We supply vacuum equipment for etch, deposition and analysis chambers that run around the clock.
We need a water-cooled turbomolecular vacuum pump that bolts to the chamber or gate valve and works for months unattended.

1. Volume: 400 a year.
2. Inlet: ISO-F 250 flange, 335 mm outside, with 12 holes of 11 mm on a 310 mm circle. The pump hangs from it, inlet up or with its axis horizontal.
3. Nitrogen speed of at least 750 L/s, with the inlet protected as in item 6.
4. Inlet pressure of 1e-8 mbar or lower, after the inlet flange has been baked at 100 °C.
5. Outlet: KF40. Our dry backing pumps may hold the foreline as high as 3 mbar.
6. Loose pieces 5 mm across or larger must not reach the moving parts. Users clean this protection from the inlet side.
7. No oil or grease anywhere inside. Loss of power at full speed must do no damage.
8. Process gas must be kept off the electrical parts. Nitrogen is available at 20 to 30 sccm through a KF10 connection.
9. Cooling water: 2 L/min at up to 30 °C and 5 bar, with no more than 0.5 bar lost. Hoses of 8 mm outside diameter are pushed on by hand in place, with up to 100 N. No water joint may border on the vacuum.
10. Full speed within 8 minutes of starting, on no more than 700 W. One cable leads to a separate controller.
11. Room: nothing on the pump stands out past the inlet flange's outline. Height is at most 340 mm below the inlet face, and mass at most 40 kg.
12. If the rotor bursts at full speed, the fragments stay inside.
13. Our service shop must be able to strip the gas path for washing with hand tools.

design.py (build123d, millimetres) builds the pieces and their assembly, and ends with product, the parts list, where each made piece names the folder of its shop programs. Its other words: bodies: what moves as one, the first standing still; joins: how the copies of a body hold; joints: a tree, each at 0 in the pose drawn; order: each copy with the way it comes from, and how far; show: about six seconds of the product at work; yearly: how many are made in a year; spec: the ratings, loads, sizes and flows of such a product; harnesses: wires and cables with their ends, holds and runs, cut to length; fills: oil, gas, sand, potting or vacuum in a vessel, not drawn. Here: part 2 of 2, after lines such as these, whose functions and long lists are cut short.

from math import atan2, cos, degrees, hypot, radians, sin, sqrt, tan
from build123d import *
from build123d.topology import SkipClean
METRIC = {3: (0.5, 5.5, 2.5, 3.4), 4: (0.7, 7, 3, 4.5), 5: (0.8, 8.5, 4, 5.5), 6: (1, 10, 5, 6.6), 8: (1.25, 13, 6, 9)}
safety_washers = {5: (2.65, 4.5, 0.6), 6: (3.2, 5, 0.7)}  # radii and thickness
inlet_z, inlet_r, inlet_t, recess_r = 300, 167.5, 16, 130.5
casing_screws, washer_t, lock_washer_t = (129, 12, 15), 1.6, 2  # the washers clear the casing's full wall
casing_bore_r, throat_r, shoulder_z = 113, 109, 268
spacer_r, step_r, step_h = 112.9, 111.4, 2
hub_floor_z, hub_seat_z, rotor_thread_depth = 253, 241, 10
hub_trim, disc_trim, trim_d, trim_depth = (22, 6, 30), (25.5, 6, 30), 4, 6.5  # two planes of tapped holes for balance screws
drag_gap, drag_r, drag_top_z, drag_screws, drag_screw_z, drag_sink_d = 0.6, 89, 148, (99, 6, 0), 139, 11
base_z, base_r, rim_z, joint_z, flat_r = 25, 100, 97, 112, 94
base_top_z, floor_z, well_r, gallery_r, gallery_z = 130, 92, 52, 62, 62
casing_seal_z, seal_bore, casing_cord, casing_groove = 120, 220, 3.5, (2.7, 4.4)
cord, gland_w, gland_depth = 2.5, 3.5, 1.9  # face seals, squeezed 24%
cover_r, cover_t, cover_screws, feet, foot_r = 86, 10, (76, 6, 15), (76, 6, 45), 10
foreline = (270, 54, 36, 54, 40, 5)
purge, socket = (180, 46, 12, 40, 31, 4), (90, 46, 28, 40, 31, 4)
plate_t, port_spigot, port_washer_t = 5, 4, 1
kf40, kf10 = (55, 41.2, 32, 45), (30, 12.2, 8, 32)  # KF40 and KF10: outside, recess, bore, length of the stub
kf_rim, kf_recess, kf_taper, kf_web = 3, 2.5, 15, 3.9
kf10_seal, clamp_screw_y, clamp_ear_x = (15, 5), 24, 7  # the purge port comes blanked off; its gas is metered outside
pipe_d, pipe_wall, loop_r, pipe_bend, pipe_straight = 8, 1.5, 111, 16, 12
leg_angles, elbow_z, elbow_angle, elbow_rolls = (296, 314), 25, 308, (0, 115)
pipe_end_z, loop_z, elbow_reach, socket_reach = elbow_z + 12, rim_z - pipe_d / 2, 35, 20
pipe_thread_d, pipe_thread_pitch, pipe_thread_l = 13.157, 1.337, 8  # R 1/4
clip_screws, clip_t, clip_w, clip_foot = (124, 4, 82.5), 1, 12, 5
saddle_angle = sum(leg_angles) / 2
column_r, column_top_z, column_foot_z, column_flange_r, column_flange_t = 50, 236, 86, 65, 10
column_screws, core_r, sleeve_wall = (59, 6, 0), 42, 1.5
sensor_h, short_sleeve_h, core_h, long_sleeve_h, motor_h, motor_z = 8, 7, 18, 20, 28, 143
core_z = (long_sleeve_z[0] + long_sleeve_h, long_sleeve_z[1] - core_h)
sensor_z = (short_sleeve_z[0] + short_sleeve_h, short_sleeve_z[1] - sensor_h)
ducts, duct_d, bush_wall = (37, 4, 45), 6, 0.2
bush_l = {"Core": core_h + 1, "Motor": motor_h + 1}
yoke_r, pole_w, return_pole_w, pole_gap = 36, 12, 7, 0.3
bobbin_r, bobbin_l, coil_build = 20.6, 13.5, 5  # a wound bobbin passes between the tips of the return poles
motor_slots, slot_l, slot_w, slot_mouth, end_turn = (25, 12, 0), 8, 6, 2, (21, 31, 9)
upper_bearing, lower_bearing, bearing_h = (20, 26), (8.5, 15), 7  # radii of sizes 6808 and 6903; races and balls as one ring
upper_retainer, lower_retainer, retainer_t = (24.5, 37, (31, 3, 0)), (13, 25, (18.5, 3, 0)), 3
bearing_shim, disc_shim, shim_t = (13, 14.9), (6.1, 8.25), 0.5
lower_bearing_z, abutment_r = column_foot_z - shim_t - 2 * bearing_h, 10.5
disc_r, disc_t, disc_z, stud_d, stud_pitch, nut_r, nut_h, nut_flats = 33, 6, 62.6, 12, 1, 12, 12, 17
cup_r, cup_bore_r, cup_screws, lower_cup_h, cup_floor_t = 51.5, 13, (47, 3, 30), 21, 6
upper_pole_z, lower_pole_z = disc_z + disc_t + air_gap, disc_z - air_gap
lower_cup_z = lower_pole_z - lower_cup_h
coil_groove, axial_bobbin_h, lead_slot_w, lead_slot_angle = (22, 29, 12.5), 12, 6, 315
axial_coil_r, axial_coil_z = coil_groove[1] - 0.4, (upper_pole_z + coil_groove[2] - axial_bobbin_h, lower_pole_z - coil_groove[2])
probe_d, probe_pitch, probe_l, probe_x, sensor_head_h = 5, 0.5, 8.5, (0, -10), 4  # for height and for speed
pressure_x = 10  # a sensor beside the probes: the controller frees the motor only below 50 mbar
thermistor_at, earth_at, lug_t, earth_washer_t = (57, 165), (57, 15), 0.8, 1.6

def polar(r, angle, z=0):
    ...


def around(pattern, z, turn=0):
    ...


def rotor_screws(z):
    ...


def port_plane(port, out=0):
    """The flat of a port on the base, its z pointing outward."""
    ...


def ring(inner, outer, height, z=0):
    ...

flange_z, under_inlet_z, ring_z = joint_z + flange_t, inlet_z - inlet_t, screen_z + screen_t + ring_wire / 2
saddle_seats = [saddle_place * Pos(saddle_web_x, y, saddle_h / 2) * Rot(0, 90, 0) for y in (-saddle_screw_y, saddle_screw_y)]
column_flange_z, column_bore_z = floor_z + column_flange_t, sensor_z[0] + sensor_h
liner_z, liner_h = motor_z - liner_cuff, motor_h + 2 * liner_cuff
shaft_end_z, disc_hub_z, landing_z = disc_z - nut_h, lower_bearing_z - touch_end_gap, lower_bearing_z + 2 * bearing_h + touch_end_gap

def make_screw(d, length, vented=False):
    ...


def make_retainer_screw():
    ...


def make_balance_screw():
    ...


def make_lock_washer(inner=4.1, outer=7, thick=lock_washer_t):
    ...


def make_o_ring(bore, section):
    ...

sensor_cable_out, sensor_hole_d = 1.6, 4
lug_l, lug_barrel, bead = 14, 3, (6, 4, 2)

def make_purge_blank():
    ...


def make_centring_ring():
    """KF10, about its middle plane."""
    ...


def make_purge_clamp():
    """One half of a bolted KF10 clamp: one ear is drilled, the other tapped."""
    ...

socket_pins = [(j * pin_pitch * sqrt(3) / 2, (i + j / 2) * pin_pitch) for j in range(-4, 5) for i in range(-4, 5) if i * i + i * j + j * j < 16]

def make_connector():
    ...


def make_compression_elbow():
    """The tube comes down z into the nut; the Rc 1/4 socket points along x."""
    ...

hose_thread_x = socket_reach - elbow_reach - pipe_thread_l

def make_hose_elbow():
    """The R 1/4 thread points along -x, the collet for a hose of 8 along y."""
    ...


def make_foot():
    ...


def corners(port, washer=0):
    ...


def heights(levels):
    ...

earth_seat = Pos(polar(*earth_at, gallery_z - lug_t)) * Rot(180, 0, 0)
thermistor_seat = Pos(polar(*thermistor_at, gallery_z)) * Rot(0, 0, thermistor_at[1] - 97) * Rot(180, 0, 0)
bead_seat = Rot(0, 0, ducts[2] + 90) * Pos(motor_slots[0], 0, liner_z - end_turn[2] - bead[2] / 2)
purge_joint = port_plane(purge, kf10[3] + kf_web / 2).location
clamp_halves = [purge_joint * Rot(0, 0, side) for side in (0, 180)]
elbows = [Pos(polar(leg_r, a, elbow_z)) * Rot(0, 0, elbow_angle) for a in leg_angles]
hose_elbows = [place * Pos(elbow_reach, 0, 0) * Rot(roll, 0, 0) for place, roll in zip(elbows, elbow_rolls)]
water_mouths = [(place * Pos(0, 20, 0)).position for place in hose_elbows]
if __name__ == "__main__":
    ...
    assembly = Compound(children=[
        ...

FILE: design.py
        Pos(0, 0, column_top_z - bearing_h) * ring(*upper_bearing, bearing_h),  # Upper touchdown bearing-1
        *heights([lower_bearing_z, lower_bearing_z + bearing_h]) * ring(*lower_bearing, bearing_h),  # Lower touchdown bearing
        Pos(0, 0, column_foot_z - shim_t) * ring(*bearing_shim, shim_t),  # Preload shim-1
        Pos(0, 0, disc_hub_z) * ring(*disc_shim, shim_t),  # Disc shim-1
        port_plane(socket).location * make_connector(),  # Connector-1
        purge_joint * make_centring_ring(),  # Centring ring-1
        purge_joint * make_o_ring(*kf10_seal),  # Blank O-ring-1
        purge_joint * Pos(0, 0, kf_web / 2) * make_purge_blank(),  # Purge blank-1
        *clamp_halves * make_purge_clamp(),  # Purge clamp
        *[place * Pos(clamp_ear_x, clamp_screw_y, 0) * Rot(0, 90, 0) for place in clamp_halves] * make_screw(4, 14),  # Clamp screw
        *elbows * make_compression_elbow(),  # Compression elbow
        *hose_elbows * make_hose_elbow(),  # Hose elbow
        *around(feet, base_z - cover_t) * make_foot(),  # Foot
        Pos(0, 0, casing_seal_z) * make_o_ring(seal_bore, casing_cord),  # Casing O-ring-1
        Pos(0, 0, shoulder_z - step_h / 2) * make_o_ring(seal_bore, cord),  # Stack O-ring-1
        Pos(0, 0, base_z + gland_depth / 2) * make_o_ring(2 * gallery_r, cord),  # Cover O-ring-1
        port_plane(foreline, -gland_depth / 2).location * make_o_ring(foreline[2], cord),  # Foreline O-ring-1
        port_plane(purge, -gland_depth / 2).location * make_o_ring(purge[2], cord),  # Purge O-ring-1
        port_plane(socket, -gland_depth / 2).location * make_o_ring(socket[2], cord),  # Connector O-ring-1
        *around(casing_screws, flange_z) * ring(4.2, 7.5, washer_t),  # Washer
        *around(casing_screws, flange_z + washer_t) * make_lock_washer(),  # Lock washer
        *around(casing_screws, flange_z + washer_t + lock_washer_t) * make_screw(8, 25),  # Casing screw
        *rotor_screws(hub_floor_z) * ring(*safety_washers[6]),  # Rotor lock washer
        *rotor_screws(hub_floor_z + safety_washers[6][2]) * make_screw(6, 20, True),  # Rotor screw
        *(around(hub_trim, hub_floor_z) + around(disc_trim, disc_z + 0.5, 180))[::3] * make_balance_screw(),  # Balance screw
        *around(drag_screws, drag_screw_z) * ring(*safety_washers[6]),  # Drag lock washer
        *around(drag_screws, drag_screw_z + safety_washers[6][2]) * make_screw(6, 20, True),  # Drag screw
        *(around(column_screws, column_flange_z) + around(cup_screws, lower_cup_z, 180)
          + [thermistor_seat * Pos(0, 0, lug_t)]) * ring(*safety_washers[5]),  # Spindle lock washer
        thermistor_seat * Pos(0, 0, lug_t + safety_washers[5][2]) * make_screw(5, 8, True),  # Lug screw-1
        *around(column_screws, column_flange_z + safety_washers[5][2]) * make_screw(5, 20, True),  # Column screw
        *around(cup_screws, lower_cup_z - safety_washers[5][2], 180) * make_screw(5, 55, True),  # Cup screw
        *around(cover_screws, base_z - cover_t, 180) * make_screw(5, 20),  # Cover screw
        *corners(foreline) * ring(2.65, 5, port_washer_t),  # Foreline washer
        *corners(foreline, port_washer_t) * make_screw(5, 14),  # Foreline screw
        *(corners(purge) + corners(socket)) * make_screw(4, 12),  # Port screw
        *around(clip_screws, rim_z - clip_t, 180) * make_screw(4, 8),  # Clip screw
        *saddle_seats * make_screw(5, 16),  # Saddle screw
        earth_seat * make_lock_washer(2.55, 4.4, earth_washer_t),  # Earth lock washer-1
        earth_seat * Pos(0, 0, earth_washer_t) * make_screw(5, 10, True),  # Earth screw-1
        *(around(upper_retainer[2], column_top_z + retainer_t)
          + around(lower_retainer[2], column_foot_z + retainer_t)) * make_retainer_screw(),  # Retainer screw
    ])


# ---- The product

UP, DOWN = (0, 0, 1), (0, 0, -1)
ALLOY, STAINLESS, IRON, CORE_STEEL = "aluminium 6061-T6", "stainless steel 304", "mild steel S235", "electrical steel NO20"


def copies(name, last, first=1):
    return [f"{name}-{k}" for k in range(first, last + 1)]


def made(material, finish, *names):
    return {name: {"folder": name.lower().replace(" ", "_"), "material": material, "finish": finish} for name in names}


def bought(name, material=STAINLESS, finish="stainless steel", **more):
    return {"bought": name, "material": material, "finish": finish, **more}


def thread(male, d, pitch, start, end):
    return [{"male": male, "d": d, "pitch": pitch, "from": start, "to": end}]


def put(names, way=UP, travel=60):
    return {"put": [names] if isinstance(names, str) else names, "from": way, "travel": travel}


def group(name, first, *steps):
    return {"group": name, "steps": [{"put": [first]}, *steps]}


pieces = {
    **made(STAINLESS, "stainless steel", "Casing", "Inlet flange", "Screen", "Foreline stub", "Purge stub", "Cooling pipe", "Pipe clip",
           "Pipe saddle", "Upper retainer", "Lower retainer", "Stator key"),
    **made(ALLOY, "nickel", "Base", "Intake stator", "Middle stator",
           "Intake spacer", "Middle spacer", "Lower spacer", "Column", "Drag stator"),
    **made(ALLOY, "aluminium", "Cover", "Short sleeve", "Long sleeve", "Gap ring"),
    **made("aluminium 7075-T6", "nickel", "Rotor"),
    **made("aluminium 5052-H32", "nickel", "Lower stator"),
    **made("stainless spring steel 301", "stainless steel", "Screen ring"),
    **made("titanium grade 5", "titanium", "Magnet sleeve", "Shaft collar", "Upper shaft collar"),
    **made("alloy steel 42CrMo4", "nickel", "Shaft", "Thrust disc", "Target nut"),
    **made(IRON, "nickel", "Upper cup", "Lower cup"),
    **made(CORE_STEEL, "steel", "Bearing core", "Motor core", "Lamination pack", "Upper lamination pack"),
    **made("PEEK", "beige plastic", "Bearing bobbin", "Axial bobbin"),
    **made("aramid paper", "white plastic", "Slot liner"),
    **made("copper winding", "copper", "Bearing coil", "Motor winding", "Axial coil"),
    "Motor magnet": bought("ring magnet SmCo 36 x 28 x 30, two poles", "magnet SmCo", "steel", grams=100),  # ordered ground to h6
    "Radial sensor": bought("inductive position sensor ring 84 x 40 x 8, four heads, 10 V 0.2 W", "PEEK", "black plastic", grams=110),
    **{f"{kind} bush": bought(f"cable bush, polyimide tube 6 x 5.6 x {length}", "polyimide", "brown plastic", grams=length / 200)
       for kind, length in bush_l.items()},
    "Gap probe": bought("inductive gap sensor M5x0.5, vacuum grade, 10 V 0.1 W", grams=2,
                        threads=thread(True, probe_d, probe_pitch, (0, 0, 0), (0, 0, probe_l))),
    "Pressure sensor": bought("absolute pressure sensor M5, 0 to 1 bar, vacuum grade, 10 V 0.1 W", grams=2,
                              threads=thread(True, probe_d, METRIC[5][0], (0, 0, 0), (0, 0, cup_floor_t))),
    "Thermistor": bought("ring lug thermistor NTC 10k, eye 5.3", grams=1),
    "Winding thermistor": bought("thermistor NTC 10k, insulated, 6 x 4 x 2", "PEEK", "black plastic", grams=0.1),
    "Upper touchdown bearing": bought("touchdown bearing 40 x 52 x 7, ceramic balls, dry", "stainless steel 440C", grams=30),
    "Lower touchdown bearing": bought("touchdown bearing 17 x 30 x 7, angular contact, ceramic balls, dry", "stainless steel 440C", grams=16),
    "Preload shim": bought("shim ring 26 x 29.8 x 0.5", grams=0.7),
    "Disc shim": bought("shim ring 12.2 x 16.5 x 0.5", grams=0.4),
    "Connector": bought("hermetic round connector, 55 pins, 250 V 7.5 A, square flange, potting cup", grams=110),
    "Centring ring": bought("KF10 centring ring", grams=4),
    "Purge blank": bought("KF10 blank flange", grams=22),
    "Purge clamp": bought("KF10 bolted clamp, half", ALLOY, "aluminium", grams=15,
                          threads=thread(False, 4, METRIC[4][0], (0.5, -clamp_screw_y, 0), (clamp_ear_x, -clamp_screw_y, 0))),
    "Compression elbow": bought("compression elbow fitting, tube 8 to Rc 1/4", grams=60,
                                threads=thread(False, pipe_thread_d, pipe_thread_pitch, (socket_reach, 0, 0), (socket_reach - 10, 0, 0))),
    "Hose elbow": bought("swivel push-in elbow fitting, R 1/4 to tube 8", grams=35,
                         threads=thread(True, pipe_thread_d, pipe_thread_pitch, (-13, 0, 0), (hose_thread_x, 0, 0))),
    "Foot": bought("rubber foot 20 x 15 with stud M6", "rubber NBR", "black rubber", grams=12,
                   threads=thread(True, 6, 1, (0, 0, 0), (0, 0, cover_t - 1))),
    **{f"{name} O-ring": bought(f"ORING {bore}x{section}", "rubber FKM", "black rubber") for name, bore, section in (
        ("Casing", seal_bore, casing_cord), ("Stack", seal_bore, cord), ("Cover", 2 * gallery_r, cord), ("Foreline", foreline[2], cord),
        ("Purge", purge[2], cord), ("Connector", socket[2], cord), ("Blank", *kf10_seal))},
    "Washer": bought("washer ISO 7092 M8, 8.4 x 15 x 1.6", grams=1.5),
    "Lock washer": bought("split lock washer M8, 8.2 x 14 x 2", grams=1.5),
    **{f"{name} lock washer": bought("serrated safety washer M6, 6.4 x 10 x 0.7", grams=0.3) for name in ("Rotor", "Drag")},
    "Spindle lock washer": bought("serrated safety washer M5, 5.3 x 9 x 0.6", grams=0.2),
    "Earth lock washer": bought("split lock washer M5, 5.1 x 8.8 x 1.6", grams=0.5),
    **{f"{name} screw": bought(f"ISO4762 {size}") for name, size in (
        ("Casing", "M8x25"), ("Rotor", "M6x20 vented"), ("Drag", "M6x20 vented"), ("Column", "M5x20 vented"), ("Cup", "M5x55 vented"),
        ("Cover", "M5x20"), ("Foreline", "M5x14"), ("Port", "M4x12"), ("Clip", "M4x8"), ("Saddle", "M5x16"),
        ("Earth", "M5x10 vented"), ("Lug", "M5x8 vented"), ("Clamp", "M4x14"))},
    "Foreline washer": bought("ISO7089 M5"),
    "Retainer screw": bought("ISO10642 M3x8 vented"),
    "Balance screw": bought("ISO4026 M4x5 vented"),  # their number, places and lengths are found on the balancing machine
}
pieces["Screen ring"]["flexible"] = True
pieces["Shaft"]["threads"] = thread(True, stud_d, stud_pitch, (0, 0, shaft_end_z), (0, 0, disc_z + 2))
pieces["Target nut"]["threads"] = thread(False, stud_d, stud_pitch, (0, 0, 0), (0, 0, nut_h))

shaft_stack = ["Upper lamination pack-1", "Upper shaft collar-1", "Motor magnet-1", "Magnet sleeve-1", "Shaft collar-1", "Lamination pack-1"]
column_stack = ["Radial sensor-1", "Short sleeve-1", "@upper magnets", "Long sleeve-1", "@motor", "Long sleeve-2",
                "@lower magnets", "Short sleeve-2", "Radial sensor-2"]
stator_halves = copies("Intake stator", 2) + copies("Middle stator", 4) + copies("Lower stator", 8)
spacers = ["Intake spacer-1"] + copies("Middle spacer", 2) + copies("Lower spacer", 4)
piling = [step for k in reversed(range(len(spacers))) for step in (
    put(stator_halves[2 * k], polar(1, 90 * k + 90), 130), put(stator_halves[2 * k + 1], polar(1, 90 * k + 270), 130),
    put(spacers[k], UP, 150))]


def wound(kind, k):
    return group(f"{kind} coil {k}", f"{kind} bobbin-{k}", {"put": [f"{kind} coil-{k}"], "in_place": "wound"})


def magnets(name, core):
    """The wound bobbins go into the bore, and outward onto their poles."""
    steps = [step for k in range(4 * core - 3, 4 * core + 1) for step in (
        put(f"Core bush-{k}"), wound("Bearing", k),
        {"put": [f"@Bearing coil {k}"], "path": [polar(-bobbin_r - bobbin_l / 2, 90 * k - 90), (0, 0, 40)]})]
    return group(name, f"Bearing core-{core}", *steps)


# The built-up shaft is ground true to its journals, then balanced with the rotor, which is jacked off again and later drawn on cold
# by its screws. The stator is piled on a mandrel with its leads threaded, and the column, at 140 C, drops over it in one move.
order = [
    group("shaft", "Shaft-1", *[put(name, DOWN, 190) for name in shaft_stack]),
    magnets("upper magnets", 1), magnets("lower magnets", 2), wound("Axial", 1), wound("Axial", 2),
    group("motor", "Motor core-1", put(copies("Motor bush", 4)), put(copies("Slot liner", motor_slots[1])),
          {"put": ["Motor winding-1"], "in_place": "wound"}, put("Winding thermistor-1", DOWN)),
    group("stator", "Stator key-1", *[put(name, DOWN, 160) for name in column_stack]),
    group("upper cup", "Upper cup-1", put("@Axial coil 1", DOWN), put("Lower touchdown bearing-1"), put("Lower touchdown bearing-2"),
          put("Preload shim-1"), put("Lower retainer-1"), put(copies("Retainer screw", 6, 4))),
    group("lower cup", "Lower cup-1", put("@Axial coil 2"), put(copies("Gap probe", 2), DOWN), put("Pressure sensor-1", DOWN)),
    group("spindle", "Column-1", put("@stator", DOWN, 160),
          put("Upper touchdown bearing-1"), put("Upper retainer-1"), put(copies("Retainer screw", 3)), put("@shaft", UP, 200),
          *[put(name, DOWN) for name in ("@upper cup", "Disc shim-1", "Thrust disc-1", copies("Balance screw", 4, 3), "Target nut-1",
                                         "Gap ring-1", "@lower cup", copies("Spindle lock washer", 9, 7), copies("Cup screw", 3))]),
    group("casing", "Casing-1", put("Inlet flange-1")),
    group("pipe", "Cooling pipe-1", put("Pipe saddle-1", polar(-1, saddle_angle))),
    {"put": ["Base-1"]},
    *[put(name, DOWN, 100) for name in ("Thermistor-1", "Spindle lock washer-10", "Lug screw-1", "Earth lock washer-1", "Earth screw-1",
                                        "@pipe", copies("Pipe clip", 4), copies("Clip screw", 4))],
    put(copies("Saddle screw", 2), polar(1, saddle_angle)),
    put("@spindle", UP, 120), put(copies("Spindle lock washer", 6)), put(copies("Column screw", 6)),
    *[put(name, polar(1, socket[0])) for name in ("Connector O-ring-1", "Connector-1", copies("Port screw", 8, 5))],
    *[put(name, DOWN) for name in ("Cover O-ring-1", "Cover-1", copies("Cover screw", cover_screws[1]), copies("Foot", feet[1]))],
    put("Drag stator-1", UP, 170), put(copies("Drag lock washer", 6)), put(copies("Drag screw", 6)),
    put("Rotor-1", UP, 170), put(copies("Rotor lock washer", 6)), put(copies("Rotor screw", 6)), put(copies("Balance screw", 2)),
    *piling,
    put("Casing O-ring-1", UP, 180), put("Stack O-ring-1"), put("@casing", UP, 190),
    *[{"put": [f"{name}-{k}"], "path": [(0, 0, 28), place.position / 2]}
      for k, place in enumerate(PolarLocations(*casing_screws), 1) for name in ("Washer", "Lock washer", "Casing screw")],
    *[put(name, polar(1, purge[0])) for name in ("Purge O-ring-1", "Purge stub-1", copies("Port screw", 4),
                                                 "Centring ring-1", "Blank O-ring-1", "Purge blank-1")],
    *[put(f"{name}-{k}", polar(1, purge[0] + 180 * k - 90)) for name in ("Purge clamp", "Clamp screw") for k in (1, 2)],
    *[put(name, polar(1, foreline[0])) for name in ("Foreline O-ring-1", "Foreline stub-1")],
    *[{"put": [f"{name}-{k}"], "path": [polar(16, foreline[0]), (place.position.X, 0, 0), polar(50, foreline[0])]}
      for k, place in enumerate(corners(foreline), 1) for name in ("Foreline washer", "Foreline screw")],
    *[step for k in (2, 1) for step in (
        group(f"water {k}", f"Compression elbow-{k}", put(f"Hose elbow-{k}", polar(1, elbow_angle))), put(f"@water {k}", DOWN))],
    put("Screen-1"), put("Screen ring-1"),
]

# Wiring: the radial magnets have two ducts, the motor one, and the signals the fourth. Power goes round the gallery's wall on
# one side, and the screened signals on the other; a row of screens and the slow pressure signal parts them in the potted connector.
# Nothing is fixed to the cups, and their own leads have a service loop, so the touchdown bearings are changed with the wiring whole.
# Fuses, inverter and bearing amplifiers are in the separate controller, which commutates by the motor's back voltage.
MAGNET_PAIR = [("A", "AWG26 red PTFE", 1.8), ("B", "AWG26 black PTFE", 1.8)]
SENSOR_PAIR = [("A", "AWG30 white PTFE", 0.05), ("B", "AWG30 grey PTFE", 0.05)]
PHASES = [("U", "AWG22 brown PTFE", 3.6), ("V", "AWG22 blue PTFE", 3.6), ("W", "AWG22 orange PTFE", 3.6)]
EARTH = [("PE", "AWG20 green-yellow PTFE", 0)]
PROBE_CORES = [("A", "white", 0.05), ("B", "grey", 0.05), ("screen", "black", 0)]
BRIDGE_CORES = [("X", "violet", 0.05), ("Y", "pink", 0.05)] + PROBE_CORES
signal_duct, motor_duct, service_loop, wall_lane_r = 1, 3, 44, gallery_r - 2.2
solder_side, harnesses = port_plane(socket), []


def in_duct(duct, z, out=0, aside=0):
    angle = ducts[2] + 90 * duct
    return Vector(polar(ducts[0] + out, angle, z)) + polar(aside, angle + 90)


def out_of_slot(duct, out=0, aside=0):
    return [in_duct(duct, z, out + more, aside) for z, more in ((column_foot_z - 2, 0), (upper_pole_z, 6), (gallery_z - 8, 16))]


def on_wall(z, *angles):
    return [polar(wall_lane_r, angle, z) for angle in angles]


def lead(copy, at, out, **terminal):
    return {copy: {"on": copy, "by": "lead", "at": at, "out": out, **terminal}}


def glued_in_stator(duct, out=0, aside=0):
    """Drawn tight and glued where it leaves the stator, a lead has no slack near the shaft."""
    return {"by": "glue", "on": "Radial sensor-2", "at": in_duct(duct, sensor_z[1] + 1, out, aside), "along": DOWN, "after": "Radial sensor-2"}


def glued_to_wall(z, angle):
    return {"by": "glue", "on": "Base-1", "at": polar(wall_lane_r, angle, z), "along": polar(1, angle + 90)}


def harness(name, cores, numbers, units, ways, holds={}, cover=None, after="Column screw-1"):
    """numbers are the connector's pins. A way leads from an end or hold, by some points, to the next."""
    pins = {str(n): solder_side.from_local_coords(socket_pins[n - 1]) for n in numbers}
    middle = sum(pins.values(), Vector()) / len(pins)
    ends = {**units, "connector": {"on": "Connector-1", "by": "solder", "at": middle, "out": -solder_side.z_dir, "pins": pins}}
    runs = []
    for start, *by, end in ways:
        last = end == "connector"
        by += [middle - solder_side.z_dir * 26] * last
        way = [Vector(p) for p in ((ends | holds)[start]["at"], *by, (ends | holds)[end]["at"])]
        length = round(sum((b - a).length for a, b in zip(way, way[1:])) + (service_loop if last else 1))
        covered = cover and (not holds or start in holds)
        runs.append({"via": [start, length, *by, end], **({"cover": cover} if covered else {})})
    poles = [(unit, k, *core) for unit in units for k, core in enumerate(cores, 1)]
    if cores[-1][0] == "screen":
        content = {"cables": [{"kind": f"{len(cores) - 1}xAWG32 screened PTFE cable", "d": 1.8, "from": poles[0][0], "to": "connector", "cores": [
            [f"{unit} {pole}", str(k), pin, colour, amps] for pin, (unit, k, pole, colour, amps) in zip(pins, poles)]}]}
    else:
        content = {"wires": [[f"{unit} {pole}", f"{unit}.{k}", f"connector.{pin}", size, amps]
                             for pin, (unit, k, pole, size, amps) in zip(pins, poles)]}
    harnesses.append({"name": name, "after": after, "ends": ends, "holds": holds, "runs": runs, **content})


def single(copy, cores, numbers, at, out, points, cover=None):
    harness(f"{copy} lead", cores, numbers, lead(copy, at, out), [[copy, *points, "connector"]], cover=cover)


def down_signal_duct(copy, cores, numbers, at, out, lane, above, below, cover=None):
    ways = [[copy, *above, in_duct(signal_duct, core_z[1] + core_h + 2, *lane), "stator"],
            ["stator", *out_of_slot(signal_duct, *lane), *below, "connector"]]
    harness(f"{copy} lead", cores, numbers, lead(copy, at, out), ways, {"stator": glued_in_stator(signal_duct, *lane)}, cover)


def magnet_harness(name, duct, numbers, ways, holds={}):
    """The four coils beside a duct; each gets its leads at a lower corner as soon as it is wound."""
    units, corner = {}, coil_build * sin(radians(45))
    for level, meet in enumerate(("upper", "lower")):
        for k, side in ((duct, 1), (duct + 1, -1)):
            copy, z, out = f"Bearing coil-{4 * level + k + 1}", core_z[level] - corner, Vector(polar(side, 90 * k + 90))
            units |= lead(copy, out * (pole_w / 2 + corner) + polar(bobbin_r + bobbin_l / 2, 90 * k, z), out, by="solder", after=copy)
            ways.append([copy, in_duct(duct, z) - out * 4, meet])
    holds = {"upper": {"at": in_duct(duct, motor_z + motor_h - 5), "along": DOWN}, "lower": glued_in_stator(duct), **holds}
    harness(name, MAGNET_PAIR, numbers, units, [["upper", "lower"]] + ways, holds, "sleeve")


magnet_harness("Rear magnets", 0, (14, 15, 16, 22, 23, 24, 30, 31), [["lower", *out_of_slot(0), *on_wall(45, 56, 70), "connector"]])
magnet_harness("Front magnets", 2, (10, 11, 12, 17, 18, 19, 25, 26),
               [["lower", *out_of_slot(2), *on_wall(40, 232), *on_wall(33, 250), "first"], ["first", *on_wall(33, 290, 310, 330), "second"],
                ["second", *on_wall(33, 10, 30, 50, 68), "connector"]], {"first": glued_to_wall(33, 270), "second": glued_to_wall(33, 350)})
phase_z = liner_z - end_turn[2] / 2
harness("Motor lead", PHASES, (1, 2, 3), lead("Motor winding-1", polar(end_turn[1], 290, phase_z), polar(1, 345)),
        [["Motor winding-1", in_duct(motor_duct, phase_z - 3, 0, -3), in_duct(motor_duct, core_z[1] + core_h), "stator"],
         ["stator", *out_of_slot(motor_duct), *on_wall(44, 324), *on_wall(40, 338), "wall"], ["wall", *on_wall(40, 10, 30, 50, 68), "connector"]],
        {"stator": glued_in_stator(motor_duct), "wall": glued_to_wall(40, 350)}, "sleeve")
for k, numbers, aside in ((0, (13, 21), -2), (1, (20, 27), 1)):
    z = axial_coil_z[k] + axial_bobbin_h / 2
    past_ring = [in_duct(motor_duct, upper_pole_z, 2.5, aside)] * (k == 0)
    single(f"Axial coil-{k + 1}", MAGNET_PAIR, numbers, polar(axial_coil_r, lead_slot_angle, z), polar(1, lead_slot_angle),
           [*past_ring, in_duct(motor_duct, lower_cup_z + 8, 1, aside), in_duct(motor_duct, lower_cup_z - 2, 1, aside),
            (26 - 6 * k, -10, base_z + 8), (12 - 6 * k, 40, base_z + 9)], "twisted")
down_signal_duct("Radial sensor-1", BRIDGE_CORES, (40, 41, 47, 48, 33), in_duct(signal_duct, sensor_z[0], sensor_cable_out), DOWN, (-1.2, 0.8),
                 [in_duct(signal_duct, core_z[0], sensor_cable_out)], on_wall(38, 129) + on_wall(33, 112))
single("Radial sensor-2", BRIDGE_CORES, (42, 49, 53, 54, 35), in_duct(signal_duct, sensor_z[1], sensor_cable_out), DOWN,
       [*out_of_slot(signal_duct, sensor_cable_out), *on_wall(43, 127), *on_wall(39, 112)])
down_signal_duct("Winding thermistor-1", SENSOR_PAIR, (51, 52), (bead_seat * Pos(bead[0] / 2, 0)).position, polar(1, ducts[2] + 90), (-1.5, -1),
                 [], on_wall(49, 124, 112), "sleeve")
for k, numbers in enumerate(((43, 44, 36), (50, 55, 37))):
    single(f"Gap probe-{k + 1}", PROBE_CORES, numbers, (probe_x[k], probe_d / 2 + 1, lower_cup_z - sensor_head_h / 2), (0, 1, 0),
           [(probe_x[k] - 12, 28, base_z + 9)])
single("Pressure sensor-1", BRIDGE_CORES, (32, 34, 38, 39, 28), (pressure_x, probe_d / 2 + 1, lower_cup_z - sensor_head_h / 2), (0, 1, 0),
       [(pressure_x - 12, 28, base_z + 9)])
single("Thermistor-1", SENSOR_PAIR, (45, 46), (thermistor_seat * Pos(lug_l, 0, lug_barrel / 2)).position, polar(1, thermistor_at[1] - 97),
       on_wall(gallery_z - 3, 135, 115), "sleeve")
harness("Earth lead", EARTH, (9,), lead("Earth screw-1", polar(*earth_at, gallery_z), polar(1, earth_at[1] + 97), by="ring M5", row=DOWN),
        [["Earth screw-1", *on_wall(gallery_z - 3, 45, 65), "connector"]], after="Earth screw-1")

product = {
    "name": "Turbomolecular vacuum pump",
    "yearly": 400,
    "pieces": pieces,
    "bodies": {"housing": ["Base-1"],
               "rotor": ["Rotor-1", "Shaft-1", "Thrust disc-1", "Disc shim-1", "Target nut-1", *shaft_stack,
                         *copies("Rotor lock washer", 6), *copies("Rotor screw", 6), *copies("Balance screw", 4)]},
    "joins": [
        # press: packs, collars, cores and sleeve are shrink fits; glue: on windings and liners it is their impregnating resin
        *[[name, "Shaft-1", "press"] for name in shaft_stack[:2] + shaft_stack[4:] + ["Rotor-1"]],
        ["Target nut-1", "Shaft-1", "glue"],  # screwed tight with vacuum threadlocker, like the retainer and balance screws
        *[[name, ("Rotor-1", "Thrust disc-1")[k // 2], "glue"] for k, name in enumerate(copies("Balance screw", 4))],
        ["Motor magnet-1", "Shaft-1", "glue"], ["Magnet sleeve-1", "Motor magnet-1", "press"],
        *[[name, "Column-1", "press"] for name in copies("Bearing core", 2) + ["Motor core-1"]],
        *[[name, "Column-1", "glue"] for name in copies("Radial sensor", 2)],
        *[["Stator key-1", name, "glue"] for name in copies("Bearing core", 2) + copies("Radial sensor", 2) + ["Motor core-1"]],
        *[[name, f"Bearing core-{k // 4 + 1}", "glue"] for kind in ("Bearing bobbin", "Core bush") for k, name in enumerate(copies(kind, 8))],
        *[[name, name.replace("coil", "bobbin"), "glue"] for name in copies("Bearing coil", 8) + copies("Axial coil", 2)],
        ["Axial bobbin-1", "Upper cup-1", "glue"], ["Axial bobbin-2", "Lower cup-1", "glue"],
        *[[name, "Motor core-1", "glue"] for name in copies("Motor bush", 4) + copies("Slot liner", motor_slots[1])],
        *[[name, "Motor winding-1", "glue"] for name in copies("Slot liner", motor_slots[1]) + ["Winding thermistor-1"]],
        *[[name, flange, "clamp"] for name in copies("Purge clamp", 2) for flange in ("Purge stub-1", "Purge blank-1")],
        ["Pipe saddle-1", "Cooling pipe-1", "braze"],
        *[[name, "Cooling pipe-1", "crimp"] for name in copies("Compression elbow", 2)],  # the nut swages a ferrule onto the tube
        ["Cooling pipe-1", "Base-1", "glue"],  # bedded in heat-conducting cement, under its clips
        ["Inlet flange-1", "Casing-1", "weld"], ["Screen ring-1", "Inlet flange-1", "snap"],
    ],
    # The rotor floats on five axes, and touches its ball bearings only when the power is off
    "joints": [{"name": "spin", "type": "hinge", "on": "housing", "moves": "rotor", "at": (0, 0, motor_z), "axis": DOWN}],
    "order": order,
    "harnesses": harnesses,
    "fills": [{"in": "Connector-1", "of": "epoxy potting", "litres": 0.003}],  # over the solder joints, against glow discharge
    "show": [{"move": {"spin": 180}, "seconds": 2}, {"move": {"spin": 1440}, "seconds": 4, "steady": True}],
    "spec": {
        "mates": [["Inlet flange-1", "ISO-F250 flange", (0, 0, inlet_z), UP],
                  ["Foreline stub-1", "KF40 flange", port_plane(foreline, kf40[3]).origin, polar(1, foreline[0])],
                  ["Purge stub-1", "KF10 flange", port_plane(purge, kf10[3]).origin, polar(1, purge[0])]],
        "vacuum": ["Casing-1", "Inlet flange-1", "Base-1", "Cover-1", "Foreline stub-1", "Purge stub-1"],
        # Only the inlet flange is baked. The watts are those of run-up; running takes about 250, which the water carries off
        "mbar": 1e-9, "bake_c": 120, "rpm": 30000, "watts": 600, "range_c": [5, 40], "grams": 34600,
        "size": [2 * inlet_r, 2 * inlet_r, inlet_z],
        "flows": [{"of": "water", "bar": 5, "in": water_mouths[0], "out": water_mouths[1], "bore": pipe_d - 2 * pipe_wall},
                  # The gas pressure is absolute, at the foreline; its narrowest way is a drag groove
                  {"of": "nitrogen", "bar": 0.004, "in": (0, 0, inlet_z - 3), "out": port_plane(foreline, 35).origin, "bore": 3}],
    },
}
